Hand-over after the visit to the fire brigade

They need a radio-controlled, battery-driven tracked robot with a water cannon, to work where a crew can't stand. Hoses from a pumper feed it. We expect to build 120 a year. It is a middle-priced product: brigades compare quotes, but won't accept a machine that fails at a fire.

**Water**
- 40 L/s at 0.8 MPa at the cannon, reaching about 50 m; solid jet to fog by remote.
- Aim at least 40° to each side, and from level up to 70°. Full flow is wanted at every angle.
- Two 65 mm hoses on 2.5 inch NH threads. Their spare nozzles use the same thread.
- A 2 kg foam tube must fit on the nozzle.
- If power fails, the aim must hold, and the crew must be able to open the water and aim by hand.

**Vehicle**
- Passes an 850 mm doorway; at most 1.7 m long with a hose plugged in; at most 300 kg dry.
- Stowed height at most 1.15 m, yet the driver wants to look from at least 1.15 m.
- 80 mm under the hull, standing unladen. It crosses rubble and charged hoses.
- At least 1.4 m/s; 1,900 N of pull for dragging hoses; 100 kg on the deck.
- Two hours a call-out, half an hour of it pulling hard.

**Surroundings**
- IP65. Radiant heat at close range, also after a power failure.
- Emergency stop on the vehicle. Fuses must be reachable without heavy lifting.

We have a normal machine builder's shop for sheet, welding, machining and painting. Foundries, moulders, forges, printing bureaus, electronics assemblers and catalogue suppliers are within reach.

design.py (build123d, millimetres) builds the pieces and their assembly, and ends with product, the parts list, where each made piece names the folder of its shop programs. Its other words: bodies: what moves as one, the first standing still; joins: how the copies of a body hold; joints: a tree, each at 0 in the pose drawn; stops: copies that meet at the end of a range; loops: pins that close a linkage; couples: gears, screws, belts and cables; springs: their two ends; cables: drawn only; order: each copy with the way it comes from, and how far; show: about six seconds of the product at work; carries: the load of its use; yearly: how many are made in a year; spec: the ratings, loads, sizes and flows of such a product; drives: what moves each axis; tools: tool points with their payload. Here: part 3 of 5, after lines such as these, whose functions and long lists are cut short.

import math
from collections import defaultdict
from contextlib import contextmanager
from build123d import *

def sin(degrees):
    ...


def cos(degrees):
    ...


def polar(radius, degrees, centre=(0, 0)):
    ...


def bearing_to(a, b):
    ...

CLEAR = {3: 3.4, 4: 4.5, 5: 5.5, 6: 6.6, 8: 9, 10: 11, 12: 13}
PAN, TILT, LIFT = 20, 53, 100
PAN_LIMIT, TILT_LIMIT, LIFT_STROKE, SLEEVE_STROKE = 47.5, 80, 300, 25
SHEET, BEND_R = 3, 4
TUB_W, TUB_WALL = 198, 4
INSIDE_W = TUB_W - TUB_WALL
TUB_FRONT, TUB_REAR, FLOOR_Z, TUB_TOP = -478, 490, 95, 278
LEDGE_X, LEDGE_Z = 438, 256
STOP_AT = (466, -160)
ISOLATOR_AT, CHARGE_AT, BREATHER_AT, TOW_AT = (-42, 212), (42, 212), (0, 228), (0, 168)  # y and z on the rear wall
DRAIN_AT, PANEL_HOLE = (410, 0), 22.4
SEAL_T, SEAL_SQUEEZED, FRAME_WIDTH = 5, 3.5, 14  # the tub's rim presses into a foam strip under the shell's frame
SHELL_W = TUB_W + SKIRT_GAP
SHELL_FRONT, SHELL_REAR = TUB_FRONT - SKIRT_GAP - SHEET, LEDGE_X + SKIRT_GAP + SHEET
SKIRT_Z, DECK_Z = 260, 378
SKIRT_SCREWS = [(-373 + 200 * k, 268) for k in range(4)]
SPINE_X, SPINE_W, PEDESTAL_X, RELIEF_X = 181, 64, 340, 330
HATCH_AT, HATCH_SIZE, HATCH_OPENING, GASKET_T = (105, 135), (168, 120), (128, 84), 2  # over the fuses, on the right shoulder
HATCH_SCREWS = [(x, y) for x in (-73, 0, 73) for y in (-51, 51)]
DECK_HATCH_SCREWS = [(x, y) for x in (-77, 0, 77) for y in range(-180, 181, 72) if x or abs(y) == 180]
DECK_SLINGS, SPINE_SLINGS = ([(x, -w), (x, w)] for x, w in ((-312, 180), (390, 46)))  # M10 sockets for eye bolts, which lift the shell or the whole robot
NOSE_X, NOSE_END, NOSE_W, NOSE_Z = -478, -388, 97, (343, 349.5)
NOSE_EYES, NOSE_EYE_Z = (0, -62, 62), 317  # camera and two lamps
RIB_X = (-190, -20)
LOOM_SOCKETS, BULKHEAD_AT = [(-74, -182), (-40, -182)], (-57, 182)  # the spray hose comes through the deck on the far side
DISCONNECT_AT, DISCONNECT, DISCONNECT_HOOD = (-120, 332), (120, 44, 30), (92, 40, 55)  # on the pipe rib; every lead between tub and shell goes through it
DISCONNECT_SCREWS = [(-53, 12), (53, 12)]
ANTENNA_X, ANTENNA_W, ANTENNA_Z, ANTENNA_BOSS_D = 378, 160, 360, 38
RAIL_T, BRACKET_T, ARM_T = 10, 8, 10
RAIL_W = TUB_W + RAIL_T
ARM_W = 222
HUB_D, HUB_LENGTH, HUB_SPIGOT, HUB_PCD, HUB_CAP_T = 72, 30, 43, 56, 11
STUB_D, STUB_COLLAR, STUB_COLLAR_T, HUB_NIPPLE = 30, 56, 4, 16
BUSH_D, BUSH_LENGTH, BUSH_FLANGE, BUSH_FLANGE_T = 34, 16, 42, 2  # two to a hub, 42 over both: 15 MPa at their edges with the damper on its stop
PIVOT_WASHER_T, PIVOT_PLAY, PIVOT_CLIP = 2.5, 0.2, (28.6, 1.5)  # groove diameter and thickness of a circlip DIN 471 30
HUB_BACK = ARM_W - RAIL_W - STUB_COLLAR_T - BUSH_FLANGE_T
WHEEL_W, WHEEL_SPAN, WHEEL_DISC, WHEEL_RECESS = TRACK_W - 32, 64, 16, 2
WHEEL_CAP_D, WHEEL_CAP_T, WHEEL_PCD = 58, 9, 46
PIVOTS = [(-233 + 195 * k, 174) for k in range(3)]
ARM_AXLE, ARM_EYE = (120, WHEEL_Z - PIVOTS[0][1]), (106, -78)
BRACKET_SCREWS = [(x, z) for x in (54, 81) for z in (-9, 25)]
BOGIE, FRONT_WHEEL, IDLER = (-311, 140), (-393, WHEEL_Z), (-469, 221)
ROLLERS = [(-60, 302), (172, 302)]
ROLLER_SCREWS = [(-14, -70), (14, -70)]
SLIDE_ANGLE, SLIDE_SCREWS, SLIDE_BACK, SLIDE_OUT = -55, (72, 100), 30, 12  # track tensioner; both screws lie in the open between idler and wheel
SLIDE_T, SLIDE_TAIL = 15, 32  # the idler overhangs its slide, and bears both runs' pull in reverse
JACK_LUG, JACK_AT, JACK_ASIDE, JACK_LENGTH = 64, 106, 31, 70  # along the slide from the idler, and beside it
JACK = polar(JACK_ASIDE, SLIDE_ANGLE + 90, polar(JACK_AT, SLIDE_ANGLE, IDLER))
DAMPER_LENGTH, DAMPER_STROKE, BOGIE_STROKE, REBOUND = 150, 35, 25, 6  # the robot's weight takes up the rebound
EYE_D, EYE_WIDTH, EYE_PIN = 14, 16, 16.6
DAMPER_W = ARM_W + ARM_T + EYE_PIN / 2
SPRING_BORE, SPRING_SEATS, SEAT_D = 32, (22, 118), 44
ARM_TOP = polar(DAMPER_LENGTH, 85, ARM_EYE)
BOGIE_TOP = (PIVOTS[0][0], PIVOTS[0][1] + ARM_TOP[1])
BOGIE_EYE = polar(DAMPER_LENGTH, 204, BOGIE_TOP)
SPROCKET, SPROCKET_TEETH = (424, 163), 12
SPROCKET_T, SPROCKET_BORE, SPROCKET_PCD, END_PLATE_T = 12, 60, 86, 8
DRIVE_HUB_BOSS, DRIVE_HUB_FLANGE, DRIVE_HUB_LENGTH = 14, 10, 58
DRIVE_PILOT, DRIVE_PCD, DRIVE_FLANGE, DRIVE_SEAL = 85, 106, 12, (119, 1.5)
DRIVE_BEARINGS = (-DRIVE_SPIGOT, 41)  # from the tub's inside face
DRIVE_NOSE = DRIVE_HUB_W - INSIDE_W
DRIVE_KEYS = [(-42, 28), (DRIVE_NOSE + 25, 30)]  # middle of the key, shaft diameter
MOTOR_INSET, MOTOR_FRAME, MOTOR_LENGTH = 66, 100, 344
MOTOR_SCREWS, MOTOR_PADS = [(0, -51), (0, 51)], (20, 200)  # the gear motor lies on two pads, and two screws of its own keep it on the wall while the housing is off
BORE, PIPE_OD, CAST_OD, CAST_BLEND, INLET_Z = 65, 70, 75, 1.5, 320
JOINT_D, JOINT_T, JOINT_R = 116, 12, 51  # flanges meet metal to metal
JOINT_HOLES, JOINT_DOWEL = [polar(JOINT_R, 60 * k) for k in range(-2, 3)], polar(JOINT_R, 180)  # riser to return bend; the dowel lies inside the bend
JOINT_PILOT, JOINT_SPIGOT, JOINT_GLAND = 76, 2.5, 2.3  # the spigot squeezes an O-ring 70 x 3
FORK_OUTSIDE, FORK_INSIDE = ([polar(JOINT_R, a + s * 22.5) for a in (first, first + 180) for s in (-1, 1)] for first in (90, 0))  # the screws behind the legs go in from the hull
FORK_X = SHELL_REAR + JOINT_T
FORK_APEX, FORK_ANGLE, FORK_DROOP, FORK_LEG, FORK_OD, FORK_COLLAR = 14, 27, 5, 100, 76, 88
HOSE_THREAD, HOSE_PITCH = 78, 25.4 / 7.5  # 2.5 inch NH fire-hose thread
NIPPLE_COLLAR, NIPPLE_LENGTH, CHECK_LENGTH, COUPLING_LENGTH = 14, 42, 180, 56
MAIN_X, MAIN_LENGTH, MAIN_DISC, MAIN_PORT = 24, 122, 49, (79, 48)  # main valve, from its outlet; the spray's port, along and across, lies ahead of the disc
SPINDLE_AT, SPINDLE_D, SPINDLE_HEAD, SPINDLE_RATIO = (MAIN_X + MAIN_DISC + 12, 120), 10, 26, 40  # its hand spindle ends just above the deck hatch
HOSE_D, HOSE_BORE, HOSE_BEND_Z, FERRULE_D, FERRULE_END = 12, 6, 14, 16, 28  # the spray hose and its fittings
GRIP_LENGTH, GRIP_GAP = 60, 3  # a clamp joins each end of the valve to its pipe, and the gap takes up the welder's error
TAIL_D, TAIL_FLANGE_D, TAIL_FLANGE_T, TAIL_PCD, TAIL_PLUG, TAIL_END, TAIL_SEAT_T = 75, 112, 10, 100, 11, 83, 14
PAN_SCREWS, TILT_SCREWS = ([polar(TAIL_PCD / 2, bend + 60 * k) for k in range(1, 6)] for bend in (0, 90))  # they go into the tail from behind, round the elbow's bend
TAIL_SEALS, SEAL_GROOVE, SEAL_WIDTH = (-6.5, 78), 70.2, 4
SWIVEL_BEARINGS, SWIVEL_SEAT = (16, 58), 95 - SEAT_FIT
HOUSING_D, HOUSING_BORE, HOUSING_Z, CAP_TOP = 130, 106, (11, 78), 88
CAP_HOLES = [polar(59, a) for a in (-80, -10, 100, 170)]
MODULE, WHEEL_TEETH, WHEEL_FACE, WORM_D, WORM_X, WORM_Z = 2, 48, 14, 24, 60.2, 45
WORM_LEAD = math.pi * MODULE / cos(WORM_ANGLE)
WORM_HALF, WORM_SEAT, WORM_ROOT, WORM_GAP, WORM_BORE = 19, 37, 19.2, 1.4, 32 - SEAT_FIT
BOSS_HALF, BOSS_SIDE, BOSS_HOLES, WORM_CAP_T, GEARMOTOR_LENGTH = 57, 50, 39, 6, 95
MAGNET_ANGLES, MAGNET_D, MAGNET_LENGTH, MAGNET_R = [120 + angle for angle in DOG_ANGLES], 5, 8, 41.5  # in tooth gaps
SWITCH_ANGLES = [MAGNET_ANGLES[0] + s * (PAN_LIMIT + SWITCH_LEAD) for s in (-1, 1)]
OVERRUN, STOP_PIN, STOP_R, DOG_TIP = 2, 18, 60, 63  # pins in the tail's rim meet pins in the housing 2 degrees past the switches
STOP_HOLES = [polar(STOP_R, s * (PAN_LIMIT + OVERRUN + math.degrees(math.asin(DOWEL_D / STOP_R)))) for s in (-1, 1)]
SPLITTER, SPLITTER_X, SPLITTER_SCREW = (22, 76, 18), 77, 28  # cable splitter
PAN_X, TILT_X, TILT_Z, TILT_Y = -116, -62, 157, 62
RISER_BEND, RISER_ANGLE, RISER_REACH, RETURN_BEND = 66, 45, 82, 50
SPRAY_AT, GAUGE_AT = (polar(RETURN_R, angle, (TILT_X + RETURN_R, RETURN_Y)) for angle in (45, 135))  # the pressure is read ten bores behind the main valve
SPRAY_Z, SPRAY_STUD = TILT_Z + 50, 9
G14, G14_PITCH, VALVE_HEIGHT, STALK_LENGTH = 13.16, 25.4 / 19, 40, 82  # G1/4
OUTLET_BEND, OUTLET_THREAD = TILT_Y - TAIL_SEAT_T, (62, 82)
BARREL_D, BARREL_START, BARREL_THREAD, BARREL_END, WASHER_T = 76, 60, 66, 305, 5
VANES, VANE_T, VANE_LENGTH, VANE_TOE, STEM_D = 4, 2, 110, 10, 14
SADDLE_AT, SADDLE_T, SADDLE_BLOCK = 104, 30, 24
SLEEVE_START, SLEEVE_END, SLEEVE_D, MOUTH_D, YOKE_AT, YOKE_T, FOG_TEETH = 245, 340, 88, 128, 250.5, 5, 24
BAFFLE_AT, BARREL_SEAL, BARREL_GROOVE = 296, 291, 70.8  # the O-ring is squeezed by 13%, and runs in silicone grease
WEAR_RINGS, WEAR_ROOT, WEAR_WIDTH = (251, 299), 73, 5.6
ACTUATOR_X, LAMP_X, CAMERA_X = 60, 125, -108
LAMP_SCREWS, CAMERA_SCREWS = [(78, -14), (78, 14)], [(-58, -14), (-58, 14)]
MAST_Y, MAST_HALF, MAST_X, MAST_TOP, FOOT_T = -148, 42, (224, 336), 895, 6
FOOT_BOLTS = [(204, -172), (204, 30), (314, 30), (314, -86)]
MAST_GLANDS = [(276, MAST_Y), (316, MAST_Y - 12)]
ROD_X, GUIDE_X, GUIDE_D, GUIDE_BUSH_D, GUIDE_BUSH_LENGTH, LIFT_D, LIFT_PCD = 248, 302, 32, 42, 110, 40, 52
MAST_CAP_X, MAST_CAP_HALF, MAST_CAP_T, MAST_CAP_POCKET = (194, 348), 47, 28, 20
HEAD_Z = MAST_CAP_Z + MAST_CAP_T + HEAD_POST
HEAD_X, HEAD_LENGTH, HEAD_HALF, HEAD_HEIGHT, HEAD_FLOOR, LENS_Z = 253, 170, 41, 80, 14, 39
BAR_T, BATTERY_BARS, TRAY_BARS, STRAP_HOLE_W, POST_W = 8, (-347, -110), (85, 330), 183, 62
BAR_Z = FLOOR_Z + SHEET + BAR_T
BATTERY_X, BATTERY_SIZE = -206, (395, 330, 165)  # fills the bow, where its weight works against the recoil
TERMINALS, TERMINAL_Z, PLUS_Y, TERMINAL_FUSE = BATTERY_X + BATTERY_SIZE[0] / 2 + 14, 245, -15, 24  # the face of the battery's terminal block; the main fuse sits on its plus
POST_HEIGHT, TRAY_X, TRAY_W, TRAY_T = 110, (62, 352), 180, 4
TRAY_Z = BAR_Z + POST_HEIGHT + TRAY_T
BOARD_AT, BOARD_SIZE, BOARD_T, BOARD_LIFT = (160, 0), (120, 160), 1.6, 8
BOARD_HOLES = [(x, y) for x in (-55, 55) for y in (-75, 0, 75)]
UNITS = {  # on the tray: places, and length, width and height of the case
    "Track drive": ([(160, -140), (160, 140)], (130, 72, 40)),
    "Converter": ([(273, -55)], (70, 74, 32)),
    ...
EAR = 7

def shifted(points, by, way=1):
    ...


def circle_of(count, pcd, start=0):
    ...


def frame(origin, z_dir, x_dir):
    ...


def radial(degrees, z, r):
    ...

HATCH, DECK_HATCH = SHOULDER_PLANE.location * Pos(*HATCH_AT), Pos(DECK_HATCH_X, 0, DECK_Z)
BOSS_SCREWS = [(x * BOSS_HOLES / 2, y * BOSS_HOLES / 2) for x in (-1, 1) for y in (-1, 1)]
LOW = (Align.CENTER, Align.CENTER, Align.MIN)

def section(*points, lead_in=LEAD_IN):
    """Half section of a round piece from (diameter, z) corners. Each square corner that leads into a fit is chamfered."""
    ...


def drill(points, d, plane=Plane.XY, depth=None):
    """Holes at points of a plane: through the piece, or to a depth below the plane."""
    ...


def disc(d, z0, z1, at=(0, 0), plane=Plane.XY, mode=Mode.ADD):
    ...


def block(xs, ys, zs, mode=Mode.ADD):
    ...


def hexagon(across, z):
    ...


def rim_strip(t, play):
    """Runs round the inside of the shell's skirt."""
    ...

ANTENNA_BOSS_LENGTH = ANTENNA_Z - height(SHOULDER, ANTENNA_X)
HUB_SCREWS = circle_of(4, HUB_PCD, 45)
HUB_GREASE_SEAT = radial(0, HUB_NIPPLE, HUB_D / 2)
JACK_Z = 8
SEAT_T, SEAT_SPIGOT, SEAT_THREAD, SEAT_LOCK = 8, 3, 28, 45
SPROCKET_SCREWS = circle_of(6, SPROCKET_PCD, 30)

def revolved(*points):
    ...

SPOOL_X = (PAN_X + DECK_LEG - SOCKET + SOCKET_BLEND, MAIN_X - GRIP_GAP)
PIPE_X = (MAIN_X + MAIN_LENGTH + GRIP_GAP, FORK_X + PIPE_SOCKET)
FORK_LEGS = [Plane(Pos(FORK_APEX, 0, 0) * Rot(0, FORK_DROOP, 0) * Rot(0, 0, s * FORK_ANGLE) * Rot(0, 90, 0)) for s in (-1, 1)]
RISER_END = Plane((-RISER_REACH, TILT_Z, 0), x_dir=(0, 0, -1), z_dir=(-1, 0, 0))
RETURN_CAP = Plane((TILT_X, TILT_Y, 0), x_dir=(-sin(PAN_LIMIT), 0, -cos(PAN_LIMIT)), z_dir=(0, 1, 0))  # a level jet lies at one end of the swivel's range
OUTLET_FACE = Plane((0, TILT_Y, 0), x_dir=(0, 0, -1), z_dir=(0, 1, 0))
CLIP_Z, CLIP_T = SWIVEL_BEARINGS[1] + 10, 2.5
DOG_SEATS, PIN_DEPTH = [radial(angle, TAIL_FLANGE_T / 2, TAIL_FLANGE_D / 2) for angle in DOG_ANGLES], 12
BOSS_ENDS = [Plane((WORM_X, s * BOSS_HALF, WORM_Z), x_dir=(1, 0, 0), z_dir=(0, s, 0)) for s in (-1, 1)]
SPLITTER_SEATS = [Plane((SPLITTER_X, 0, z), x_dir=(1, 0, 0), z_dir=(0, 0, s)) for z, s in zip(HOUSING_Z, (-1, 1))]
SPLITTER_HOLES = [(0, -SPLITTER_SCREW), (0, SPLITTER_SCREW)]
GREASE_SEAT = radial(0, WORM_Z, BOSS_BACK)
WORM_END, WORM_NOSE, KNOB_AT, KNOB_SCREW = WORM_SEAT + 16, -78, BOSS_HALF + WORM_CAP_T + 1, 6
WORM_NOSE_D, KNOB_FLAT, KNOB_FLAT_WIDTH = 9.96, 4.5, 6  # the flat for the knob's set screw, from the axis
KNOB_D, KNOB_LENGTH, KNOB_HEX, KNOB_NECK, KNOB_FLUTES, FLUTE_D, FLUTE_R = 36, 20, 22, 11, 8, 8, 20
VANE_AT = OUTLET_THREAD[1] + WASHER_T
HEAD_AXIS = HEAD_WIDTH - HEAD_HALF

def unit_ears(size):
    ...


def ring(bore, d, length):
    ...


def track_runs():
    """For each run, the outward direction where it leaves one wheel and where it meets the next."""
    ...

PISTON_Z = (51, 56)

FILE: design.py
def actuator_rod(d, length, screw):
    with BuildPart() as p:
        disc(d, -length, 0)
        drill([(0, 0)], screw, depth=2.5 * screw)
    return p.part


def make_sleeve_rod():
    return actuator_rod(12, YOKE_AT - SADDLE_AT - SADDLE_T - 20 - SLEEVE_STROKE, 6)


def lug(xs, z, screws):
    block(xs, (-SADDLE_BLOCK, SADDLE_BLOCK), (z, z + 8))
    drill(screws, CLEAR[6], Plane.XY.offset(z + 8), 8)


LAMP_Z, CAMERA_Z = (40, 160), (128, 210)


def make_searchlight():
    z0, z1 = LAMP_Z
    with BuildPart() as p:
        add(Pos(LAMP_X, 0) * revolved((0, z0 - 10), (20, z0 - 10), (20, z0), (52, z0), (70, z0 + 14), (70, z0 + 34), (67, z0 + 34), (67, z0 + 39), (70, z0 + 39), (70, z1 - 12),
                                      (74, z1 - 12), (74, z1 - 2), (70, z1), (31, z1), (31, z1 - 1), (34, z1 - 1), (34, z1 - 4), (0, z1 - 4)))
        lug((LAMP_SCREWS[0][0] - 8, LAMP_X - 20), SADDLE_AT - 8, LAMP_SCREWS)
    return p.part


def make_aiming_camera():
    z0, z1 = CAMERA_Z
    with BuildPart() as p:
        add(Pos(CAMERA_X, 0) * revolved((0, z0 - 10), (20, z0 - 10), (20, z0), (60, z0), (72, z0 + 8), (72, z1), (0, z1)))
        with BuildSketch(Plane.XY.offset(z1 - 30)):  # sun shield
            with Locations((CAMERA_X, 0)):
                Circle(39)
                Circle(35, mode=Mode.SUBTRACT)
            with Locations((CAMERA_X + 32, 0)):
                Rectangle(40, 80, mode=Mode.INTERSECT)
        extrude(amount=44)
        for angle in (-50, 50):  # the heads of the screws that hold it on its lug
            for z in (z0 + 16, z0 + 42):
                disc(8, 0, 5, plane=Plane(Pos(CAMERA_X, 0) * radial(angle, z, 33.5).location))
        lug((CAMERA_X + 20, CAMERA_SCREWS[0][0] + 8), SADDLE_AT + SADDLE_T, CAMERA_SCREWS)
        drill([(CAMERA_X, 0)], 50, Plane.XY.offset(z1), 10)
    return p.part


def make_bezel():
    with BuildPart() as p:
        revolve(section((37, -10), (50, -10), (50, 0), (64, 0), (64, 4), (60, 7), (37, 7), (37, 5), (40, 5), (40, 2), (37, 2), lead_in=0))
    return p.part


def make_window(d):
    with BuildPart() as p:
        disc(d, 0, 3)
    return p.part


def make_head_camera():
    with BuildPart() as p:
        revolve(section((0, -48), (30, -48), (30, -14), (36, -14), (36, 0), (60, 0), (60, 7), (54, 12), (37, 12), (37, 9), (40, 9), (40, 6), (0, 6), lead_in=0))
    return p.part


def make_nose_eye():
    with BuildPart() as p:
        revolve(section((0, -42), (21, -42), (21, -14), (24, -14), (24, 0), (40, 0), (40, 3), (36, 5), (23, 5), (23, 4), (26, 4), (26, 1), (0, 1), lead_in=0))
    return p.part


LIFT_HEAD, LIFT_BODY = 18, 440


def make_lift_actuator():
    with BuildPart() as p:
        revolve(section((0, -LIFT_BODY), (LIFT_D, -LIFT_BODY), (LIFT_D, 0), (62, 0), (62, LIFT_HEAD), (20.1, LIFT_HEAD), (20.1, -330), (0, -330)))
        drill(circle_of(4, LIFT_PCD, 45), CLEAR[4], Plane.XY.offset(LIFT_HEAD), LIFT_HEAD)
        drill(circle_of(4, LIFT_PCD, 45), 8, Plane.XY.offset(LIFT_HEAD), 6)
    return p.part


def make_lift_rod():
    return actuator_rod(20, 330 + 5 + MAST_CAP_POCKET, 10)


def make_antenna(length, *coils):
    points = [(0, -16), (12, -16), (12, 0), (30, 0), (24, 8), (22, 52), (8, 58), (4, 70)]
    for z, size in coils:
        points += [(4, z), (9, z + 2), (9, z + size), (4, z + size + 2)]
    with BuildPart() as p:
        revolve(section(*points, (3, length - 8), (5, length - 6), (5, length), (0, length), lead_in=0))
    return p.part


def make_gland():
    with BuildPart() as p:
        revolve(section((0, -8), (16, -8), (16, 5.5), (21, 5.5), (21, 20), (15.2, 25), (0, 25), lead_in=0))
        extrude(hexagon(19, 0), amount=3.5)
        drill([(0, 0)], 10.4)
    return p.part


def make_stop_stalk():
    with BuildPart() as p:
        revolve(section((0, -30), (20, -30), (20, -12), (22, -12), (22, 0), (30, 0), (30, 58), (14.2, 58), (14.2, 44), (0, 44), lead_in=0))
    return p.part


def make_stop_button():
    with BuildPart() as p:
        revolve(section((0, 48), (14, 48), (14, 63), (38, 63), (38, 74), (30, 82), (14, 85), (0, 85), lead_in=0))
    return p.part


def make_isolator():
    with BuildPart() as p:
        revolve(section((0, -42), (21, -42), (21, -12), (22, -12), (22, 0), (46, 0), (46, 8), (30, 12), (0, 12), lead_in=0))
        block((-5, 5), (-19, 19), (12, 26))
    return p.part


def make_charge_socket():
    with BuildPart() as p:
        revolve(section((0, -28), (20, -28), (20, -12), (22, -12), (22, 0), (38, 0), (38, 4), (32, 4), (32, 18), (28, 20), (0, 20), lead_in=0))
    return p.part


def panel_plug(high):
    with BuildPart() as p:
        revolve(section((0, -9), (22, -9), (22, 0), (30, 0), (30, high - 1.5), (27, high), (0, high), lead_in=0))
    return p.part


def make_tow_eye():
    with BuildPart() as p:  # DIN 580 M12
        revolve(section((0, -20), (12, -20), (12, 0), (30, 0), (30, 4), (20, 10), (0, 10), lead_in=0))
        with Locations((0, 0, 26)):
            Torus(21, 6, rotation=(90, 0, 0))
    return p.part


def make_check_valve():
    end, socket = CHECK_LENGTH, NIPPLE_LENGTH - NIPPLE_COLLAR
    steps = [(92, 0), (92, 14), (86, 16), (86, 44), (93, 48), (93, 112), (86, 116), (86, 132), (90, 134), (90, 150), (84, 152), (84, end)]
    with BuildPart() as p:
        revolve(section((HOSE_THREAD, 0), *steps, (HOSE_THREAD, end), (HOSE_THREAD, end + 20), (BORE, end + 20), (BORE, socket), (HOSE_THREAD, socket), lead_in=0))
        for angle in (90, 270):  # hinge plugs of the flap
            disc(14, 0, 10, plane=radial(angle, 84, 40))
    return p.part


def make_coupling():
    end = COUPLING_LENGTH
    with BuildPart() as p:
        revolve(section((HOSE_THREAD, 0), (98, 0), (104, 4), (104, end - 4), (98, end), (84, end), (84, 24), (BORE, 24), (BORE, 20), (HOSE_THREAD, 20), lead_in=0))
        block((-68, -50), (-9, 9), (14, 40))  # the latch on top, and its cross pin
        disc(8, -16, 16, (-61, 27), Plane.XZ)
    return p.part


def make_coupling_guard():
    with BuildPart() as p:
        revolve(section((84, 0), (98, 0), (104, 6), (104, 16), (99, 20), (104, 24), (104, 34), (98, 40), (84, 40), lead_in=0))
    return p.part


def make_hose_tail():
    with BuildPart() as p:
        revolve(section((BORE, 24 - COUPLING_LENGTH), (84, 24 - COUPLING_LENGTH), (84, 40), (96, 40), (96, 50), (90, 52), (90, 72), (96, 74), (96, 88), (80, 94), (80, 116),
                        (72, 120), (72, 180), (BORE, 180), lead_in=0))
    return p.part


SPRAY_INLET = radial(-90, VALVE_HEIGHT / 2 - 6, 22)


def make_spray_valve():
    """Stands on a blind stud; the hose comes in at its side, and it opens when its coil is dead."""
    with BuildPart() as p:
        extrude(hexagon(24, 0), amount=VALVE_HEIGHT)
        disc(8, -SPRAY_STUD, 0)
        disc(28, 8, 46, (0, VALVE_HEIGHT / 2), Plane.YZ)
        disc(20, -22, 0, plane=SPRAY_INLET)
        drill([(0, 0)], G14, SPRAY_INLET, 12)
        drill([(0, 0)], HOSE_BORE - 0.5, SPRAY_INLET, 22)
        drill([(0, 0)], HOSE_BORE, Plane.XY.offset(VALVE_HEIGHT), VALVE_HEIGHT - 10)
        drill([(0, 0)], G14, Plane.XY.offset(VALVE_HEIGHT), 12)
    return p.part


MAIN_STEM, SPRAY_PORT = radial(0, MAIN_DISC, 0), radial(180, *MAIN_PORT)
SPINDLE = Plane((SPINDLE_AT[1], 0, SPINDLE_AT[0] - MAIN_X), x_dir=(1, 0, 0), z_dir=(0, 1, 0))
STEM_END, SPINDLE_FOOT, SPINDLE_COLLAR, SPINDLE_TOP = SPINDLE_AT[1] + 16, -24, (18, 24), DECK_Z + GASKET_T + SHEET + 3 - INLET_Z

def make_main_valve():
    """Butterfly valve with a plain tube at each end; its actuator lies on +x."""
    with BuildPart() as p:
        revolve(section((0, 0), (PIPE_OD, 0), (PIPE_OD, MAIN_DISC - 17), (104, MAIN_DISC - 14), (104, MAIN_DISC + 14), (PIPE_OD, MAIN_DISC + 17), (PIPE_OD, MAIN_LENGTH), (0, MAIN_LENGTH)))
        disc(26, 45, 72, plane=MAIN_STEM)
        with BuildSketch(MAIN_STEM.offset(72)):
            RectangleRounded(84, 68, 8)
        extrude(amount=96)
        disc(22, -16, 0, plane=SPRAY_PORT)
        drill([(0, 0)], BORE)
        disc(12.1, -42.1, STEM_END + 0.1, plane=MAIN_STEM, mode=Mode.SUBTRACT)
        disc(SPINDLE_D + 0.1, SPINDLE_FOOT - 0.1, SPINDLE_TOP, plane=SPINDLE, mode=Mode.SUBTRACT)
        disc(16.2, SPINDLE_COLLAR[0] - 0.1, SPINDLE_COLLAR[1] + 0.1, plane=SPINDLE, mode=Mode.SUBTRACT)
        drill([(0, 0)], G14, SPRAY_PORT, 12)
        drill([(0, 0)], 8, SPRAY_PORT, 20)
    return p.part


def make_main_valve_spindle():
    """The worm of the valve's gearbox, brought out for the knobs' spanner: ten turns open or shut the valve, and it stays where it is left."""
    with BuildPart() as p:
        disc(SPINDLE_D, SPINDLE_FOOT, SPINDLE_TOP)
        disc(16, *SPINDLE_COLLAR)
        disc(SPINDLE_HEAD, SPINDLE_TOP - 16, SPINDLE_TOP)
        extrude(hexagon(KNOB_HEX, SPINDLE_TOP), amount=8)
    return p.part


def make_pipe_clamp():
    with BuildPart() as p:
        half = GRIP_LENGTH / 2
        revolve(section((PIPE_OD, -half), (88, -half), (88, half), (PIPE_OD, half), lead_in=1))
        block((-58, -40), (-20, 20), (6 - half, half - 6))  # the lock, with its two screws
    return p.part


def make_main_valve_disc():
    """Stands open: z is its stem."""
    with BuildPart() as p:
        Sphere(BORE / 2 - 0.1)
        block((-BORE, BORE), (-3, 3), (-BORE, BORE), Mode.INTERSECT)
        disc(12, -42, STEM_END)
    return p.part


GAUGE_LENGTH = 60


def make_pressure_sensor():
    with BuildPart() as p:
        revolve(section((0, -10), (G14, -10), (G14, 0), (20, 0), (20, GAUGE_LENGTH - 14), (12, GAUGE_LENGTH - 12), (12, GAUGE_LENGTH), (0, GAUGE_LENGTH), lead_in=0))
        extrude(hexagon(22, 0), amount=8)
    return p.part


LAGGING_X = (PIPE_X[0] + GRIP_LENGTH / 2, SHELL_REAR - 20)


def make_pipe_lagging():
    # keeps the cold pipe from dripping on the electrics
    return ring(PIPE_OD, PIPE_OD + 6, LAGGING_X[1] - LAGGING_X[0])


def make_battery():
    length, width, high = BATTERY_SIZE
    with BuildPart() as p:
        Box(length, width, high, align=LOW)
        fillet(p.edges().filter_by(Axis.X), BEND_R + 1)
        for x in BATTERY_BARS:  # ribs each side of the straps
            for s in (-1, 1):
                block((x - BATTERY_X + s * 15.3, x - BATTERY_X + s * 27), (20 - width / 2, width / 2 - 20), (high, high + 6))
        face, middle = TERMINALS - BATTERY_X, TERMINAL_Z - BAR_Z
        block((length / 2, face), (-30, 30), (middle - 16, middle + 16))  # terminal block
        drill([(PLUS_Y, middle)], 8, Plane.YZ.offset(face), 12)
    return p.part


def make_unit(size):
    """A cased unit with a fixing ear at each end; the large ones have cooling ribs."""
    length, width, high = size
    with BuildPart() as p:
        Box(length, width, high, align=LOW)
        fillet(p.edges().filter_by(Axis.Z), 3)
        Box(length + 4 * EAR - 4, width - 8, SHEET, align=LOW)
        drill(unit_ears(size), CLEAR[4])
        if width > 70:
            with Locations((0, 0, high)):
                with GridLocations(0, 10, 1, 6):
                    Box(length, 5, 12, mode=Mode.SUBTRACT)
    return p.part


def make_deck_seal():
    return rim_strip(SEAL_T, 0.5)


# ---------------------------------------------------------------- where each copy stands, and the step that brings it

UP, DOWN, REAR, FRONT = (0, 0, 1), (0, 0, -1), (1, 0, 0), (-1, 0, 0)
HOME, FLIP = Location(), Rot(180, 0, 0)
SIDES = {-1: "left", 1: "right"}
places, bodies = defaultdict(list), {"hull": []}
orders, joins, joints, loops, stops, couples, springs, drives = [[]], [], [], [], [], [], [], []
screws = {}


def numbers(vector):
    return [round(v, 4) for v in vector]


def way_of(where, local=UP):
    return numbers((where * Pos(local)).position - where.position)


def spot(where, *local):
    return numbers((where * Pos(*local)).position) if local else numbers(where.position)


def new(piece, where, body="hull"):
    places[piece].append(where)
    name = f"{piece}-{len(places[piece])}"
    bodies.setdefault(body, []).append(name)
    return name


def step(names, way=None, travel=None, **how):
    orders[-1].append({"put": names, **({"from": way, "travel": travel} if way else {}), **how})


def put(piece, where, body="hull", way=None, travel=150, **how):
    """One copy or several in one step. They come along their own +z, unless a way or a path is given."""
    spots = where if isinstance(where, list) else [where]
    names = [new(piece, at, body) for at in spots]
    straight = orders[-1] and not {"path", "in_place"} & set(how)
    step(names, (way or way_of(spots[0])) if straight else None, travel, **how)
    return names if isinstance(where, list) else names[0]


@contextmanager
def group(name, way=None, travel=None, **how):
    """What is put inside is built on the bench, and goes in as one."""
    orders.append([])
    yield
    steps = orders.pop()
    orders[-1].append({"group": name, "steps": steps})
    step(["@" + name], way, travel, **how)


def join(how, first, *others):
    joins.extend([first, other, how] for other in others)


def fasten(kind, d, length, where, points=((0, 0),), body="hull", travel=None, **how):
    """Screws at points of a face."""
    piece = f"{kind} M{d}x{length}"
    screws[piece] = (kind, d, length)
    return put(piece, [where * Pos(*at) for at in points], body, travel=travel or length + 5, **how)


def unit(parts, body="hull", travel=60):
    """The parts of one bought unit, as pieces with their places. They come along the first one's +z."""
    step([new(piece, where, body) for piece, where in parts], way_of(parts[0][1]), travel)


def bearing(name, where, inner_body, outer_body, way=None, travel=60):
    rings = [new(name + " inner", where, inner_body), new(name + " outer", where, outer_body)]
    step(rings, way or way_of(where), travel)
    return rings


def joint(name, kind, on, where, axis=None, **more):
    joints.append({"name": name, "type": kind, "on": on, "moves": name, "at": spot(where), "axis": axis or way_of(where), **more})


def side(s, at, w, turn=0):
    """A round piece of the running gear, with z pointing away from the hull."""
    return frame((at[0], s * w, at[1]), (0, s, 0), (cos(turn), 0, sin(turn)))


def flat(s, w, t, at=(0, 0), turn=0):
    """A plate that is drawn as seen from the left."""
    return frame((at[0], -w if s < 0 else w + t, at[1]), (0, -1, 0), (cos(turn), 0, sin(turn)))


def on_side(kind, d, length, s, w, points, body="hull"):
    return fasten(kind, d, length, side(s, (0, 0), w), [(x, -s * z) for x, z in points], body)


def rear_wall(at):
    return frame((TUB_REAR, *at), REAR, (0, 1, 0))


def build_tub():
    belly, ledge = put("Belly", HOME), put("Ledge", HOME, travel=60)
    join("weld", belly, ledge, *put("Floor bar", [Pos(x, 0, BAR_Z - BAR_T) for x in BATTERY_BARS + TRAY_BARS], travel=250))
    join("weld", belly, put("Tow block", rear_wall(TOW_AT) * Pos(0, 0, -SHEET), path=[[-100, 0, 0], [0, 0, 200]]))
    for s in SIDES:
        with group(f"{SIDES[s]} tub side", (0, s, 0), 150):
            wall = put("Tub side", flat(s, INSIDE_W, TUB_WALL))
            join("weld", wall, *put("Skirt boss", [side(s, at, INSIDE_W) for at in SKIRT_SCREWS], way=(0, -s, 0), travel=20))
        join("weld", wall, belly, ledge)
    stubs = {}
    for s in SIDES:
        put("Rail", flat(s, TUB_W, RAIL_T), way=(0, s, 0))
        stubs[s] = put("Pivot stub", [side(s, at, RAIL_W) for at in (BOGIE, *PIVOTS)])
        for piece, w in (("Stub seal", INSIDE_W), ("Stub nut", INSIDE_W - 1.5)):
            put(piece, [side(s, at, w) * FLIP for at in (BOGIE, *PIVOTS)], travel=30)
    return stubs


def build_drive(s):
    body, out = f"{SIDES[s]} track", (0, s, 0)
    turn = track_runs()[-1][1]
    fixed, turning = side(s, SPROCKET, INSIDE_W, 180), side(s, SPROCKET, INSIDE_W, turn)
    join("glue", "Belly-1", *put("Motor pad", [Pos(SPROCKET[0] - x, s * (INSIDE_W - MOTOR_INSET), FLOOR_Z + SHEET) * FLIP for x in MOTOR_PADS], way=UP, travel=200))
    step([new("Track motor", fixed), new("Track motor output", turning, body)], path=[[0, -s * 15, 0], [0, 0, 12], [-60, 0, 0], [0, 0, 250]])
    fasten("Button screw", 6, 12, fixed * Pos(0, 0, TUB_WALL), MOTOR_SCREWS)
    keys = [turning * Pos(d / 2 - 4, 0, z) * Rot(0, 90, 0) for z, d in DRIVE_KEYS]
    with group(body + " shaft", out, 200):
        shaft = put("Drive shaft", turning, body)
        rings = [bearing("Drive bearing", turning * Pos(0, 0, z), body, "hull", (0, way * s, 0), 120) for z, way in zip(DRIVE_BEARINGS, (-1, 1))]
        housing = put("Bearing housing", fixed)
        join("press", housing, put("Shaft seal", fixed * Pos(0, 0, DRIVE_NOSE - 9)), *(outer for _, outer in rings))
        join("press", shaft, *(inner for inner, _ in rings))
        put("Drive key", keys, body, travel=20)
        put("Housing O-ring", fixed * Pos(0, 0, TUB_WALL + DRIVE_SEAL[1] / 2), way=(0, -s, 0), travel=100)
    flange_face = fixed * Pos(0, 0, TUB_WALL + DRIVE_FLANGE)
    put("Screw seal", [flange_face * Pos(*at) for at in circle_of(6, DRIVE_PCD)], travel=70)
    fasten("Cap screw", 8, 30, flange_face * Pos(0, 0, 1), circle_of(6, DRIVE_PCD))
    seat, end = (turning * Pos(0, 0, DRIVE_NOSE + z) for z in (DRIVE_HUB_BOSS + DRIVE_HUB_FLANGE, DRIVE_HUB_LENGTH))
    with group(body + " sprocket", out, 150):
        put("Sprocket hub", turning * Pos(0, 0, DRIVE_NOSE), body)
        sprocket = put("Sprocket", seat, body)
        fasten("Black screw", 8, 20, seat * Pos(0, 0, SPROCKET_T), SPROCKET_SCREWS, body)
    put("End plate", end, body)
    fasten("Black screw", 12, 30, end * Pos(0, 0, END_PLATE_T), body=body)
    joint(body, "hinge", "hull", turning, (0, -1, 0))
    return sprocket


def build_wheel(s, name, piece, at, carrier, turn, offset=0):
    """A wheel on two bearings, its end screw and its cap. Gives the copy that the track runs on."""
    where, out = side(s, at, WHEEL_W, turn), (0, s, 0)
    face = offset + WHEEL_SPAN
    with group(name, out, 120):
        tread = wheel = put(piece, where, name)
        if piece == "Road wheel":
            for z, way in ((WHEEL_SPAN - WHEEL_DISC, 1), (0, -1)):
                tread = put("Tyre", where * Pos(0, 0, z), name, (0, way * s, 0), 40)
                join("glue", wheel, tread)
        for z, way in ((offset, -1), (face - 10, 1)):
            if way > 0:
                put("Bearing spacer", where * Pos(0, 0, offset + 10), carrier, travel=80)
            join("press", wheel, bearing("Wheel bearing", where * Pos(0, 0, z), carrier, name, (0, way * s, 0))[1])
    fasten("Flange screw", 10, 16, where * Pos(0, 0, face), body=carrier)
    put("Wheel cap", where * Pos(0, 0, face), name, travel=40)
    fasten("Button screw", 5, 20, where * Pos(0, 0, face + WHEEL_CAP_T), circle_of(4, WHEEL_PCD), name)
    joint(name, "hinge", carrier, where, (0, -1, 0))
    return tread


def welded_axle(s, piece, at, w, plate, body):
    join("weld", plate, put(piece, side(s, at, w), body, (0, -s, 0), 140))


def build_hub(s, at, body, nipple):
    """The hub goes through its arm on the bench. nipple: the way in which its grease nipple points."""
    where = side(s, at, ARM_W, nipple)
    with group(body + " hub", (0, s, 0), 60):
        hub = put("Pivot hub", where, body)
        for end in (where * Pos(0, 0, HUB_LENGTH), where * Pos(0, 0, -HUB_BACK) * FLIP):
            join("press", hub, put("Pivot bush", end, body, travel=30))
        put("Grease nipple", where * HUB_GREASE_SEAT.location, body, travel=15)
    join("press", hub, put("V-ring", side(s, at, RAIL_W + STUB_COLLAR_T), body, (0, -s, 0), 20))
    return where


def close_hub(where, body, stub):
    washer = where * Pos(0, 0, HUB_LENGTH + BUSH_FLANGE_T + PIVOT_PLAY)
    put("Pivot washer", washer, travel=40)
    join("snap", stub, put("Pivot circlip", washer * Pos(0, 0, PIVOT_WASHER_T), travel=20))
    put("Pivot cap", where * Pos(0, 0, HUB_LENGTH) * Rot(0, 0, 45), body, travel=40)
    fasten("Button screw", 6, 40, where * Pos(0, 0, HUB_LENGTH + HUB_CAP_T), HUB_SCREWS, body)


def build_damper(s, arm, kind, coil_kind, pivot, top, eye, stroke, axis):
    """A coil-over damper, whose stroke sets the arm's range."""
    angle = bearing_to(top, eye)
    where = frame((top[0], s * DAMPER_W, top[1]), (cos(angle), 0, sin(angle)), (sin(angle), 0, -cos(angle)))
    case, rod = arm + " damper", arm + " rod"
    put("Damper post", side(s, top, RAIL_W + BRACKET_T))
    put("Damper sleeve", side(s, eye, ARM_W + ARM_T), arm)
    with group(case, (0, s, 0), 150):
        pair = [new(kind + " body", where, case), new(kind + " rod", where, rod)]
        step(pair)
        spring = put(coil_kind, where * Pos(0, 0, SPRING_SEATS[0]), "hull", way_of(where, DOWN))  # it rides between the damper's seats
        put("Spring seat", where * Pos(0, 0, SPRING_SEATS[0]), case, way_of(where, DOWN), 50)
        fasten("Set screw", 3, 6, where * radial(SEAT_LOCK, SPRING_SEATS[0] - SEAT_T / 2, SEAT_THREAD / 2 + 5.96).location, body=case)
    face = ARM_W + ARM_T + EYE_PIN
    on_side("Button screw", 10, 50, s, face, [top])
    on_side("Button screw", 10, 25, s, face, [eye], arm)
    a, b = math.dist(pivot, top), math.dist(pivot, eye)
    opening = lambda length: math.degrees(math.acos((a * a + b * b - length * length) / (2 * a * b)))
    swing = [round(opening(DAMPER_LENGTH) - opening(DAMPER_LENGTH + REBOUND - used), 2) for used in (0, stroke)]
    joint(arm, "hinge", "hull", side(s, pivot, ARM_W + ARM_T), axis, range=swing)
    joint(case, "hinge", "hull", where, (0, 1, 0))
    joint(rod, "slide", case, where * Pos(0, 0, PISTON_Z[1]), range=[REBOUND - stroke, REBOUND])
    loops.append({"between": [rod, arm], "at": spot(where, 0, 0, DAMPER_LENGTH), "axis": [0, 1, 0]})
    stops.extend({"joint": arm, "at": at, "between": pair} for at in swing)
    springs.append({"copy": spring, "from": [case, spot(where, 0, 0, SPRING_SEATS[0])], "to": [rod, spot(where, 0, 0, SPRING_SEATS[1])]})


def build_suspension(s, stubs):
    name, out, treads = SIDES[s], (0, s, 0), {}
    for k, at in enumerate(PIVOTS):
        put("Spring bracket" if k else "Twin bracket", flat(s, RAIL_W, BRACKET_T, at), way=out)
        on_side("Button screw", 8, 16, s, RAIL_W + BRACKET_T, shifted(BRACKET_SCREWS, at))
    for k, at in enumerate(ROLLERS, 1):
        with group(f"{name} roller bracket {k}", out, 150):
            welded_axle(s, "Roller axle", at, RAIL_W, put("Roller bracket", flat(s, RAIL_W, BRACKET_T, at)), "hull")
        on_side("Black screw", 8, 16, s, RAIL_W + BRACKET_T, shifted(ROLLER_SCREWS, at))
        treads[f"{name} roller {k}"] = build_wheel(s, f"{name} roller {k}", "Return roller", at, "hull", 72)

    bogie = f"{name} bogie"
    jack = side(s, JACK, ARM_W + ARM_T, SLIDE_ANGLE)
    with group(bogie, out, 150):
        plate = put("Bogie", flat(s, ARM_W, ARM_T, BOGIE), bogie)
        welded_axle(s, "Axle", FRONT_WHEEL, ARM_W, plate, bogie)
        join("weld", plate, put("Jack post", jack, bogie))
        with group(bogie + " slide", out, 150):
            welded_axle(s, "Axle", IDLER, ARM_W + ARM_T, put("Idler slide", flat(s, ARM_W + ARM_T, SLIDE_T, IDLER, SLIDE_ANGLE), bogie), bogie)
        on_side("Flange screw", 10, 25, s, ARM_W + ARM_T + SLIDE_T, [polar(d, SLIDE_ANGLE, IDLER) for d in SLIDE_SCREWS], bogie)
        fasten("Hexagon screw", 8, JACK_LENGTH, jack * Pos(JACK_LUG - JACK_AT + JACK_LENGTH, 0, JACK_Z) * Rot(0, 90, 0), body=bogie)
        hub = build_hub(s, BOGIE, bogie, -90)
    close_hub(hub, bogie, stubs[0])
    build_damper(s, bogie, "Bogie damper", "End spring", BOGIE, BOGIE_TOP, BOGIE_EYE, BOGIE_STROKE, (0, 1, 0))
    treads[f"{name} idler"] = build_wheel(s, f"{name} idler", "Idler", IDLER, bogie, 45, ARM_T)
    treads[f"{name} wheel 1"] = build_wheel(s, f"{name} wheel 1", "Road wheel", FRONT_WHEEL, bogie, 78)

    for k, at in enumerate(PIVOTS, 2):
        arm = f"{name} arm {k}"
        centre, top, eye = shifted([ARM_AXLE, ARM_TOP, ARM_EYE], at)
        with group(arm, out, 150):
            welded_axle(s, "Axle", centre, ARM_W, put("Arm", flat(s, ARM_W, ARM_T, at), arm), arm)
            hub = build_hub(s, at, arm, 45)
        close_hub(hub, arm, stubs[k - 1])
        build_damper(s, arm, "Damper", "End spring" if at == PIVOTS[-1] else "Spring", at, top, eye, DAMPER_STROKE, (0, -1, 0))
        treads[f"{name} wheel {k}"] = build_wheel(s, f"{name} wheel {k}", "Road wheel", centre, arm, (22, 76, 45)[k - 2])
    return treads


STOP = Pos(*STOP_AT, LEDGE_Z)
BOARD = Pos(*BOARD_AT, TRAY_Z + BOARD_LIFT)


def build_electrics():
    put("Tow eye", rear_wall(TOW_AT), travel=60)
    for piece, at in (("Isolator", ISOLATOR_AT), ("Charge socket", CHARGE_AT), ("Breather", BREATHER_AT)):
        put(piece, rear_wall(at), travel=60)
        put("Panel nut", rear_wall(at) * Pos(0, 0, -SHEET) * FLIP, path=[[-100, 0, 0], [0, 0, 200]])
    put("Drain", Pos(*DRAIN_AT, FLOOR_Z) * FLIP, travel=30)
    put("Panel nut", Pos(*DRAIN_AT, FLOOR_Z + SHEET), travel=200)
    step([new("Stop switch", STOP), new("Stop button", STOP, "stop button")], UP, 60)
    put("Panel nut", STOP * Pos(0, 0, -SHEET) * FLIP, path=[[0, 0, -28], [-70, 0, 0], [0, 0, 150]])
    joint("stop button", "slide", "hull", STOP * Pos(0, 0, 52), range=[-4, 0], holds_by=["Stop switch-1", "Stop button-1"])
    battery = put("Battery", Pos(BATTERY_X, 0, BAR_Z), travel=250)
    join("glue", battery, *put("Battery pad", [Pos(x, 0, BAR_Z + BATTERY_SIZE[2]) for x in BATTERY_BARS], travel=50))
    put("Battery strap", [Pos(x, 0, BAR_Z) for x in BATTERY_BARS], travel=250)
    fasten("Cap screw", 6, 10, Pos(0, 0, BAR_Z + SHEET), [(x, s * STRAP_HOLE_W) for x in BATTERY_BARS for s in SIDES])
    put("Terminal fuse", frame((TERMINALS, PLUS_Y, TERMINAL_Z), REAR, (0, 1, 0)), travel=15)
    posts = [(x, s * POST_W) for x in TRAY_BARS for s in SIDES]
    put("Tray post", [Pos(*at, BAR_Z) for at in posts], travel=200)
    put("Tray", Pos(0, 0, TRAY_Z - TRAY_T))
    fasten("Cap screw", 6, 10, Pos(0, 0, TRAY_Z), posts)
    put("Board post", [BOARD * Pos(*at, -BOARD_LIFT) for at in BOARD_HOLES], travel=80)
    put("Control board", BOARD)
    fasten("Cap screw", 3, 6, BOARD * Pos(0, 0, BOARD_T), BOARD_HOLES)
    for piece, (spots, size) in UNITS.items():
        put(piece, [Pos(*at, TRAY_Z) for at in spots])
        fasten("Cap screw", 4, 8, Pos(0, 0, TRAY_Z + SHEET), [q for at in spots for q in shifted(unit_ears(size), at)])


NOSE = [frame((NOSE_X, y, NOSE_EYE_Z), FRONT, (0, 1, 0)) for y in NOSE_EYES]
FORK = Pos(FORK_X, 0, INLET_Z)
MAIN = frame((MAIN_X, 0, INLET_Z), REAR, (0, 1, 0))
SPRAY_TAP, BULKHEAD = MAIN * SPRAY_PORT.location * Rot(0, 0, -90), Pos(*BULKHEAD_AT, DECK_Z) * Rot(0, 0, 90)
SHELL_SOCKET = frame((RIB_X[1] + TUB_WALL, *DISCONNECT_AT), REAR, (0, 1, 0))
HOSE_ENDS = [FORK * leg.location * Pos(0, 0, FORK_LEG + NIPPLE_COLLAR + CHECK_LENGTH + COUPLING_LENGTH) for leg in FORK_LEGS]


def along_pipe(x):
    return MAIN * Pos(0, 0, x - MAIN_X)


def build_shell():
    deck = put("Deck", HOME)
    for where, holes in ((HATCH, HATCH_SCREWS), (DECK_HATCH, DECK_HATCH_SCREWS)):
        join("weld", deck, *put("Hatch nut", [where * Pos(*at, -SHEET) * FLIP for at in holes], travel=40))
    join("weld", deck, *put("Sling nut", [Pos(*at, DECK_Z - SHEET) * FLIP for at in DECK_SLINGS], travel=40))
    ribs = [put(piece, frame((x, 0, 0), REAR, (0, 1, 0)), way=DOWN) for piece, x in zip(("Deck rib", "Pipe rib"), RIB_X)]
    walls = [put(piece, flat(s, SPINE_W, SHEET), way=UP) for s, piece in zip(SIDES, ("Pedestal cheek", "Spine cheek"))]
    with group("spine", UP, 150):
        spine = put("Spine", HOME)
        for piece, holes in (("Mast nut", FOOT_BOLTS), ("Sling nut", SPINE_SLINGS)):
            join("weld", spine, *put(piece, [Pos(*at, DECK_Z - SHEET) * FLIP for at in holes], travel=40))
        join("weld", spine, put("Inlet pad", along_pipe(SHELL_REAR)))
    hood = put("Nose hood", HOME)
    join("weld", deck, spine, hood, *ribs, *walls)
    join("weld", spine, *walls)
    with group("deck elbow", DOWN, 150):  # like the fork, it is welded on the bench and tested there at 24 bar
        elbow = put("Deck elbow", frame((PAN_X, 0, DECK_Z - SHEET), (0, -1, 0), REAR))
        spool = put("Spool", along_pipe(SPOOL_X[0]), travel=30)
    join("weld", spool, elbow, ribs[1])  # stainless to mild steel with 309L wire
    join("weld", elbow, deck)
    rim = put("Seal frame", Pos(0, 0, TUB_TOP + SEAL_SQUEEZED), way=DOWN)
    join("weld", rim, deck, spine)
    for s in SIDES:
        join("weld", put("Nose cheek", flat(s, NOSE_W, SHEET), way=UP), hood, deck)
        join("weld", put(f"{SIDES[s].title()} cheek", flat(s, SHELL_W, SHEET), way=(0, s, 0)), deck, rim, *ribs, *([spine] if s < 0 else []))
    join("weld", deck, *put("Antenna boss", [Pos(ANTENNA_X, s * ANTENNA_W, ANTENNA_Z - ANTENNA_BOSS_LENGTH) for s in SIDES]))
    join("glue", rim, put("Deck seal", Pos(0, 0, TUB_TOP + SEAL_SQUEEZED - SEAL_T), way=DOWN))
    return spool


def fit_out_shell(spool):
    put("Shell socket", SHELL_SOCKET, travel=40)
    fasten("Cap screw", 4, 16, SHELL_SOCKET * Pos(0, 0, 12), DISCONNECT_SCREWS, travel=40)
    stem, spindle = MAIN * MAIN_STEM.location, MAIN * SPINDLE.location
    way_in = [[GRIP_LENGTH / 2 + 2, 0, 0], [0, 0, -150]]
    outlet = put("Pipe clamp", along_pipe(SPOOL_X[1] + GRIP_GAP / 2) * Rot(0, 0, 180), path=way_in)
    by = [new("Main valve", MAIN), new("Main valve disc", stem, "main valve")]
    shaft = new("Main valve spindle", spindle, "valve spindle")
    step([*by, shaft], path=way_in)
    inlet = put("Pipe clamp", along_pipe(PIPE_X[0] - GRIP_GAP / 2) * Rot(0, 0, 180), path=way_in)
    joint("main valve", "hinge", "hull", stem * Pos(0, 0, 56), range=[0, 90])
    drives.append({"joint": "main valve", "by": by, "rated": 30, "peak": 40, "speed": 15})
    joint("valve spindle", "hinge", "hull", spindle)
    couples.append({"follows": "valve spindle", "drive": "main valve", "ratio": SPINDLE_RATIO, "between": [shaft, by[1]], "unit": True})
    put("Hose elbow", SPRAY_TAP, travel=20)
    with group("fork", REAR, 360):
        fork, tube = put("Fork", FORK), put("Pipe", along_pipe(PIPE_X[0]), way=FRONT, travel=30)
        join("weld", fork, tube)
        for leg in FORK_LEGS:
            join("weld", fork, put("Nipple", FORK * leg.location * Pos(0, 0, FORK_LEG), travel=30))
    join("clamp", outlet, spool, by[0])
    join("clamp", inlet, by[0], tube)
    fasten("Cap screw", 6, 20, along_pipe(FORK_X + JOINT_T), FORK_OUTSIDE)
    fasten("Cap screw", 6, 25, along_pipe(SHELL_REAR - SHEET) * FLIP, FORK_INSIDE, path=[[-45, 0, 0], [0, 0, -150]])
    join("glue", tube, put("Pipe lagging", along_pipe(LAGGING_X[0]), in_place="wound"))
    for s, end in zip(SIDES, HOSE_ENDS):
        put("Check valve", end * Pos(0, 0, -COUPLING_LENGTH - CHECK_LENGTH), travel=50)
        plugged = [new("Hose tail", end), new("Coupling guard", end)] if s < 0 else []
        step([new("Hose coupling", end * Pos(0, 0, -COUPLING_LENGTH)), *plugged], way_of(end), 50)

    for piece, spots in (("Nose camera", NOSE[:1]), ("Headlamp", NOSE[1:])):
        for where in spots:
            unit([(piece, where), (piece + " window", where * Pos(0, 0, 1))])
            put("Nose nut", where * Pos(0, 0, -SHEET) * FLIP, travel=45)
    put("Gland", [Pos(*at, DECK_Z) for at in MAST_GLANDS], travel=30)
    put("Gland nut", [Pos(*at, DECK_Z - SHEET) * FLIP for at in MAST_GLANDS], path=[[0, 0, -10], [0, 15, 0], [0, 0, -150]])
    put("Loom socket", [Pos(*at, DECK_Z) for at in LOOM_SOCKETS], travel=30)
    put("Bulkhead", BULKHEAD, travel=40)
    for at in (*LOOM_SOCKETS, BULKHEAD_AT):
        put("Panel nut", Pos(*at, DECK_Z - SHEET) * FLIP, path=[[0, 0, -30], [0, -math.copysign(15, at[1]), 0], [0, 0, -150]])
    put("Hatch gasket", HATCH, travel=20)
    put("Hatch", HATCH * Pos(0, 0, GASKET_T), travel=20)
    fasten("Button screw", 5, 16, HATCH * Pos(0, 0, GASKET_T + SHEET), HATCH_SCREWS)


def close_shell():
    """The shell stands on the tub: its one plug goes in through the deck hatch, and screws blank the sockets of the eye bolts."""
    put("Shell plug", SHELL_SOCKET, path=[[25, 0, 0], [0, 0, 150]])
    for piece, z in (("Deck hatch gasket", 0), ("Deck hatch", GASKET_T)):
        put(piece, DECK_HATCH * Pos(0, 0, z), path=[[0, 0, 17], [0, 400, 0]])
    # with the monitor straight ahead, its gear motor leaves all of these screws open to a driver
    fasten("Button screw", 5, 16, DECK_HATCH * Pos(0, 0, GASKET_T + SHEET), DECK_HATCH_SCREWS, path=[[0, 0, 17], [25, 0, 0], [0, 0, 150]])
    put("Grommet", Pos(*SPINDLE_AT, DECK_Z + GASKET_T), travel=40)
    fasten("Button screw", 10, 16, Pos(0, 0, DECK_Z), DECK_SLINGS + SPINE_SLINGS)


PAN_TAIL = Pos(PAN_X, 0, DECK_Z)
TURRET = PAN_TAIL * Rot(0, 0, PAN)
RETURN = TURRET * Pos(0, 0, TILT_Z)
BARREL = TURRET * Pos(TILT_X, 0, TILT_Z) * Rot(0, TILT - 90, 0)
OUTLET = BARREL * frame((0, 0, 0), FRONT, UP)
TILT_TAIL, TILT_HOUSING = OUTLET * OUTLET_FACE.location * Rot(0, 0, 180), RETURN * RETURN_CAP.location
SPRAY, GAUGE = TURRET * Pos(*SPRAY_AT, SPRAY_Z) * Rot(0, 0, 180), TURRET * Pos(*GAUGE_AT, SPRAY_Z)

def build_swivel(axis, tail, tail_body, housing, motor_end, ends):
    """Stacks a swivel on its tail. The housing, the worm and the gear motor ride on the turret. ends: where the joint meets each stop pin."""
    worm_body = axis + " worm"
    tail_name = put("Swivel tail", tail, tail_body)
    dogs = [put("Stop pin", tail * face.offset(DOG_TIP - TAIL_FLANGE_D / 2).location, tail_body, travel=20) for face in DOG_SEATS[:1 if axis == "pan" else 2]]
    join("press", tail_name, *dogs)
    with group(axis + " housing", way_of(housing), 100):
        case = put("Swivel housing", housing, "pan")
        pins = put("Stop pin", [housing * Pos(*at, 2.5) * FLIP for at in STOP_HOLES], "pan", travel=20)
        join("press", case, *pins)
        put("Grease nipple", housing * GREASE_SEAT.location, "pan", travel=15)
    stops.extend({"joint": axis, "at": at, "between": [dog, pin]} for at, dog, pin in zip(ends, (dogs[0], dogs[-1]), pins))
    rings = [bearing("Thrust bearing", tail * Pos(0, 0, SWIVEL_BEARINGS[0]), tail_body, "pan", travel=80)]
    put("Swivel key", tail * Pos(TAIL_D / 2 - 2.2, 0, WORM_Z) * Rot(0, 90, 0), tail_body, path=[[3 * v for v in way_of(tail, REAR)], [60 * v for v in way_of(tail)]])
    with group(axis + " wheel", way_of(tail), 80):
        wheel = put("Worm wheel", tail * Pos(0, 0, WORM_Z), tail_body)
        for angle in MAGNET_ANGLES[:1 if axis == "pan" else 2]:
            join("glue", wheel, put("Magnet", tail * radial(angle, WORM_Z, MAGNET_R).location, tail_body, travel=15))
    rings.append(bearing("Swivel bearing", tail * Pos(0, 0, SWIVEL_BEARINGS[1]), tail_body, "pan"))
    join("press", tail_name, *(inner for inner, _ in rings))
    join("press", case, rings[0][1])
    join("snap", tail_name, put("Circlip", tail * Pos(0, 0, CLIP_Z), tail_body, travel=30))
    put("O-ring", tail * Pos(0, 0, TAIL_SEALS[1]), tail_body, travel=15)  # only now, so that no bearing, keyway or circlip passes over it

    lag = bearing_to((0, 0), way_of(housing.inverse() * tail, REAR))
    motor, far = (housing * BOSS_ENDS[end > 0].location for end in (motor_end, -motor_end))
    worm = motor * Pos(0, 0, -BOSS_HALF) * Rot(0, 0, -motor_end * WHEEL_TEETH * lag)
    shaft = put("Worm", worm, worm_body, travel=140, lead=round(WORM_LEAD, 4), at=spot(worm))
    for end in (motor, far):
        inner, outer = bearing("Worm bearing", end * Pos(0, 0, WORM_SEAT - BOSS_HALF), worm_body, "pan")
        join("press", shaft, inner)
        join("press", case, outer)
    with group(axis + " worm cap", way_of(far), 40):
        join("press", put("Worm cap", far, "pan"), put("Worm seal", far * FLIP, "pan", travel=15))
    by = [new("Gear motor", motor, "pan"), new("Gear motor output", worm * Pos(0, 0, BOSS_HALF), worm_body)]
    step(by, way_of(motor), 40)
    for end in (motor, far):
        fasten("Cap screw", 4, 16, end * Pos(0, 0, WORM_CAP_T), BOSS_SCREWS, "pan")
    knob = worm * FLIP * Pos(0, 0, KNOB_AT)
    put("Knob", knob, worm_body, travel=30)
    fasten("Set screw", 5, 6, knob * radial(0, KNOB_SCREW, KNOB_FLAT + 6).location, body=worm_body)
    for angle in SWITCH_ANGLES:
        put("Limit switch", housing * radial(angle, WORM_Z, HOUSING_D / 2).location, "pan", travel=15)
    seat = housing * SPLITTER_SEATS[axis == "pan"].location
    put("Splitter", seat, "pan", travel=30)
    fasten("Cap screw", 4, 20, seat * Pos(0, 0, SPLITTER[2] - 6), SPLITTER_HOLES, "pan")
    joint(worm_body, "hinge", "pan", worm)
    couples.append({"follows": worm_body, "drive": axis, "ratio": -WHEEL_TEETH, "between": [shaft, wheel]})
    drives.append({"joint": axis, "by": by, "rated": 42, "peak": 48, "speed": 24 if axis == "pan" else 10, "brake": True})
    return rings[1][1]


def close_swivel(piece, where, housing, outer_ring):
    join("press", put(piece, where, "pan", way_of(housing), 60), outer_ring)
    fasten("Cap screw", 6, 20, housing * Pos(0, 0, CAP_TOP), CAP_HOLES, "pan")


def seal_tail(tail, body):
    put("O-ring", tail * Pos(0, 0, TAIL_SEALS[0]), body, way_of(tail, DOWN), 15)


def bolt_tail(kind, tail, holes, through, body):
    """The screws go in from behind the elbow's flange, so that a swivel comes off whole."""
    fasten(kind, 6, through + 8, tail * Pos(0, 0, -through) * FLIP, [(x, -y) for x, y in holes], body)


def along_jet(z, x=0):
    return BARREL * Pos(x, 0, z)


def build_nozzle():
    jet, back = way_of(BARREL), way_of(BARREL, DOWN)
    with group("barrel", jet, 60):  # it is screwed on while it is still bare and round
        put("Barrel", BARREL, "tilt")
        with group("stem", back, 260):
            stem = put("Stem", along_jet(VANE_AT), "tilt")
            for k in range(VANES):
                where = along_jet(VANE_AT) * Rot(0, 0, 360 * k / VANES) * Rot(90, 0, 0) * Pos(0, 0, -VANE_T / 2)
                join("weld", stem, put("Vane", where, "tilt", way_of(where, REAR), 20))
            put("Baffle", along_jet(BAFFLE_AT), "tilt", travel=20)
        put("Hose washer", along_jet(OUTLET_THREAD[1] - 0.8), "tilt", back, 40)
    with group("saddle", jet, 240):
        put("Saddle", along_jet(SADDLE_AT), "tilt")
        front = along_jet(SADDLE_AT + SADDLE_T, ACTUATOR_X)
        by = [new("Sleeve actuator", front, "tilt"), new("Sleeve actuator rod", along_jet(YOKE_AT, ACTUATOR_X), "sleeve")]
        step(by, jet, 30)
        fasten("Cap screw", 6, 40, along_jet(SADDLE_AT, ACTUATOR_X) * FLIP, body="tilt")
        step([new("Searchlight", BARREL, "tilt"), new("Searchlight window", along_jet(LAMP_Z[1] - 4, LAMP_X), "tilt")], way_of(BARREL, REAR), 60)
        fasten("Cap screw", 6, 20, along_jet(SADDLE_AT - 8) * FLIP, LAMP_SCREWS, "tilt")
        camera = [("Aiming camera", BARREL), ("Camera bezel", along_jet(CAMERA_Z[1], CAMERA_X)), ("Aiming camera window", along_jet(CAMERA_Z[1] + 2, CAMERA_X))]
        step([new(piece, where, "tilt") for piece, where in camera], way_of(BARREL, FRONT), 60)
        fasten("Cap screw", 6, 20, along_jet(SADDLE_AT + SADDLE_T + 8), CAMERA_SCREWS, "tilt")
    for angle in (90, 270):
        fasten("Set screw", 6, 10, BARREL * radial(angle, SADDLE_AT + SADDLE_T / 2, BARREL_D / 2 + 9.96).location, body="tilt")
    put("Barrel O-ring", along_jet(BARREL_SEAL), "tilt", travel=40)
    put("Wear ring", [along_jet(z - WEAR_WIDTH / 2) for z in WEAR_RINGS], "tilt", in_place="wound")
    with group("sleeve", jet, 110):
        put("Sleeve", BARREL, "sleeve")
        put("Yoke", along_jet(YOKE_AT), "sleeve", way_of(BARREL, REAR), 60)
    fasten("Cap screw", 6, 16, along_jet(YOKE_AT + YOKE_T, ACTUATOR_X), body="sleeve")
    joint("sleeve", "slide", "tilt", along_jet(BARREL_SEAL - 15), range=[-SLEEVE_STROKE, 0])
    drives.append({"joint": "sleeve", "by": by, "rated": 300, "peak": 500, "speed": 6, "brake": True})  # its screw locks itself


def build_monitor():
    """It is built on the bench, and tested there at 24 bar."""
    pan, tilt = [s * (PAN_LIMIT + OVERRUN) - PAN for s in SIDES], [-OVERRUN - TILT, TILT_LIMIT + OVERRUN - TILT]
    joint("pan", "hinge", "hull", TURRET * Pos(0, 0, WORM_Z), range=pan)
    joint("tilt", "hinge", "pan", TILT_HOUSING * Pos(0, 0, WORM_Z), range=tilt)
    riser = TURRET * frame((0, 0, 0), (*polar(1, RISER_ANGLE + 90), 0), (*polar(-1, RISER_ANGLE), 0))
    close_swivel("Riser elbow", riser, TURRET, build_swivel("pan", PAN_TAIL, "hull", TURRET, -1, pan[::-1]))
    end = riser * RISER_END.location
    join("press", "Riser elbow-1", put("Flange dowel", end * Pos(*JOINT_DOWEL, JOINT_SPIGOT + 1), "pan", travel=20))
    put("O-ring", end * Pos(0, 0, -JOINT_SPIGOT - JOINT_GLAND / 2), "pan", travel=20)
    with group("tilt swivel", path=[[(JOINT_SPIGOT + 4) * v for v in way_of(end)], [0, 0, 250]]):
        close_swivel("Return bend", RETURN, TILT_HOUSING, build_swivel("tilt", TILT_TAIL, "tilt", TILT_HOUSING, 1, tilt))
        seal_tail(TILT_TAIL, "tilt")
        put("Outlet elbow", OUTLET, "tilt", way_of(TILT_TAIL, DOWN), 20)
        bolt_tail("Button screw", TILT_TAIL, TILT_SCREWS, TAIL_SEAT_T, "tilt")  # low heads pass the riser
    fasten("Cap screw", 6, 25, end * Pos(0, 0, JOINT_T), JOINT_HOLES, "pan")
    build_nozzle()
    for piece, z in (("Spray valve", 0), ("Stalk", VALVE_HEIGHT), ("Sprinkler", VALVE_HEIGHT + STALK_LENGTH)):
        put(piece, SPRAY * Pos(0, 0, z), "pan", travel=30)
    put("Hose end", SPRAY * SPRAY_INLET.location, "pan", travel=20)
    put("Pressure sensor", GAUGE, "pan", travel=20)
    seal_tail(PAN_TAIL, "hull")


MAST = Pos(0, MAST_Y, 0)
HEAD = frame((HEAD_X, MAST_Y + HEAD_AXIS, HEAD_Z), (0, -1, 0), REAR)
HEAD_EYES = [frame((HEAD_X + s * HEAD_LENGTH / 2, MAST_Y, HEAD_Z + LENS_Z), (s, 0, 0), (0, 1, 0)) for s in (-1, 1)]
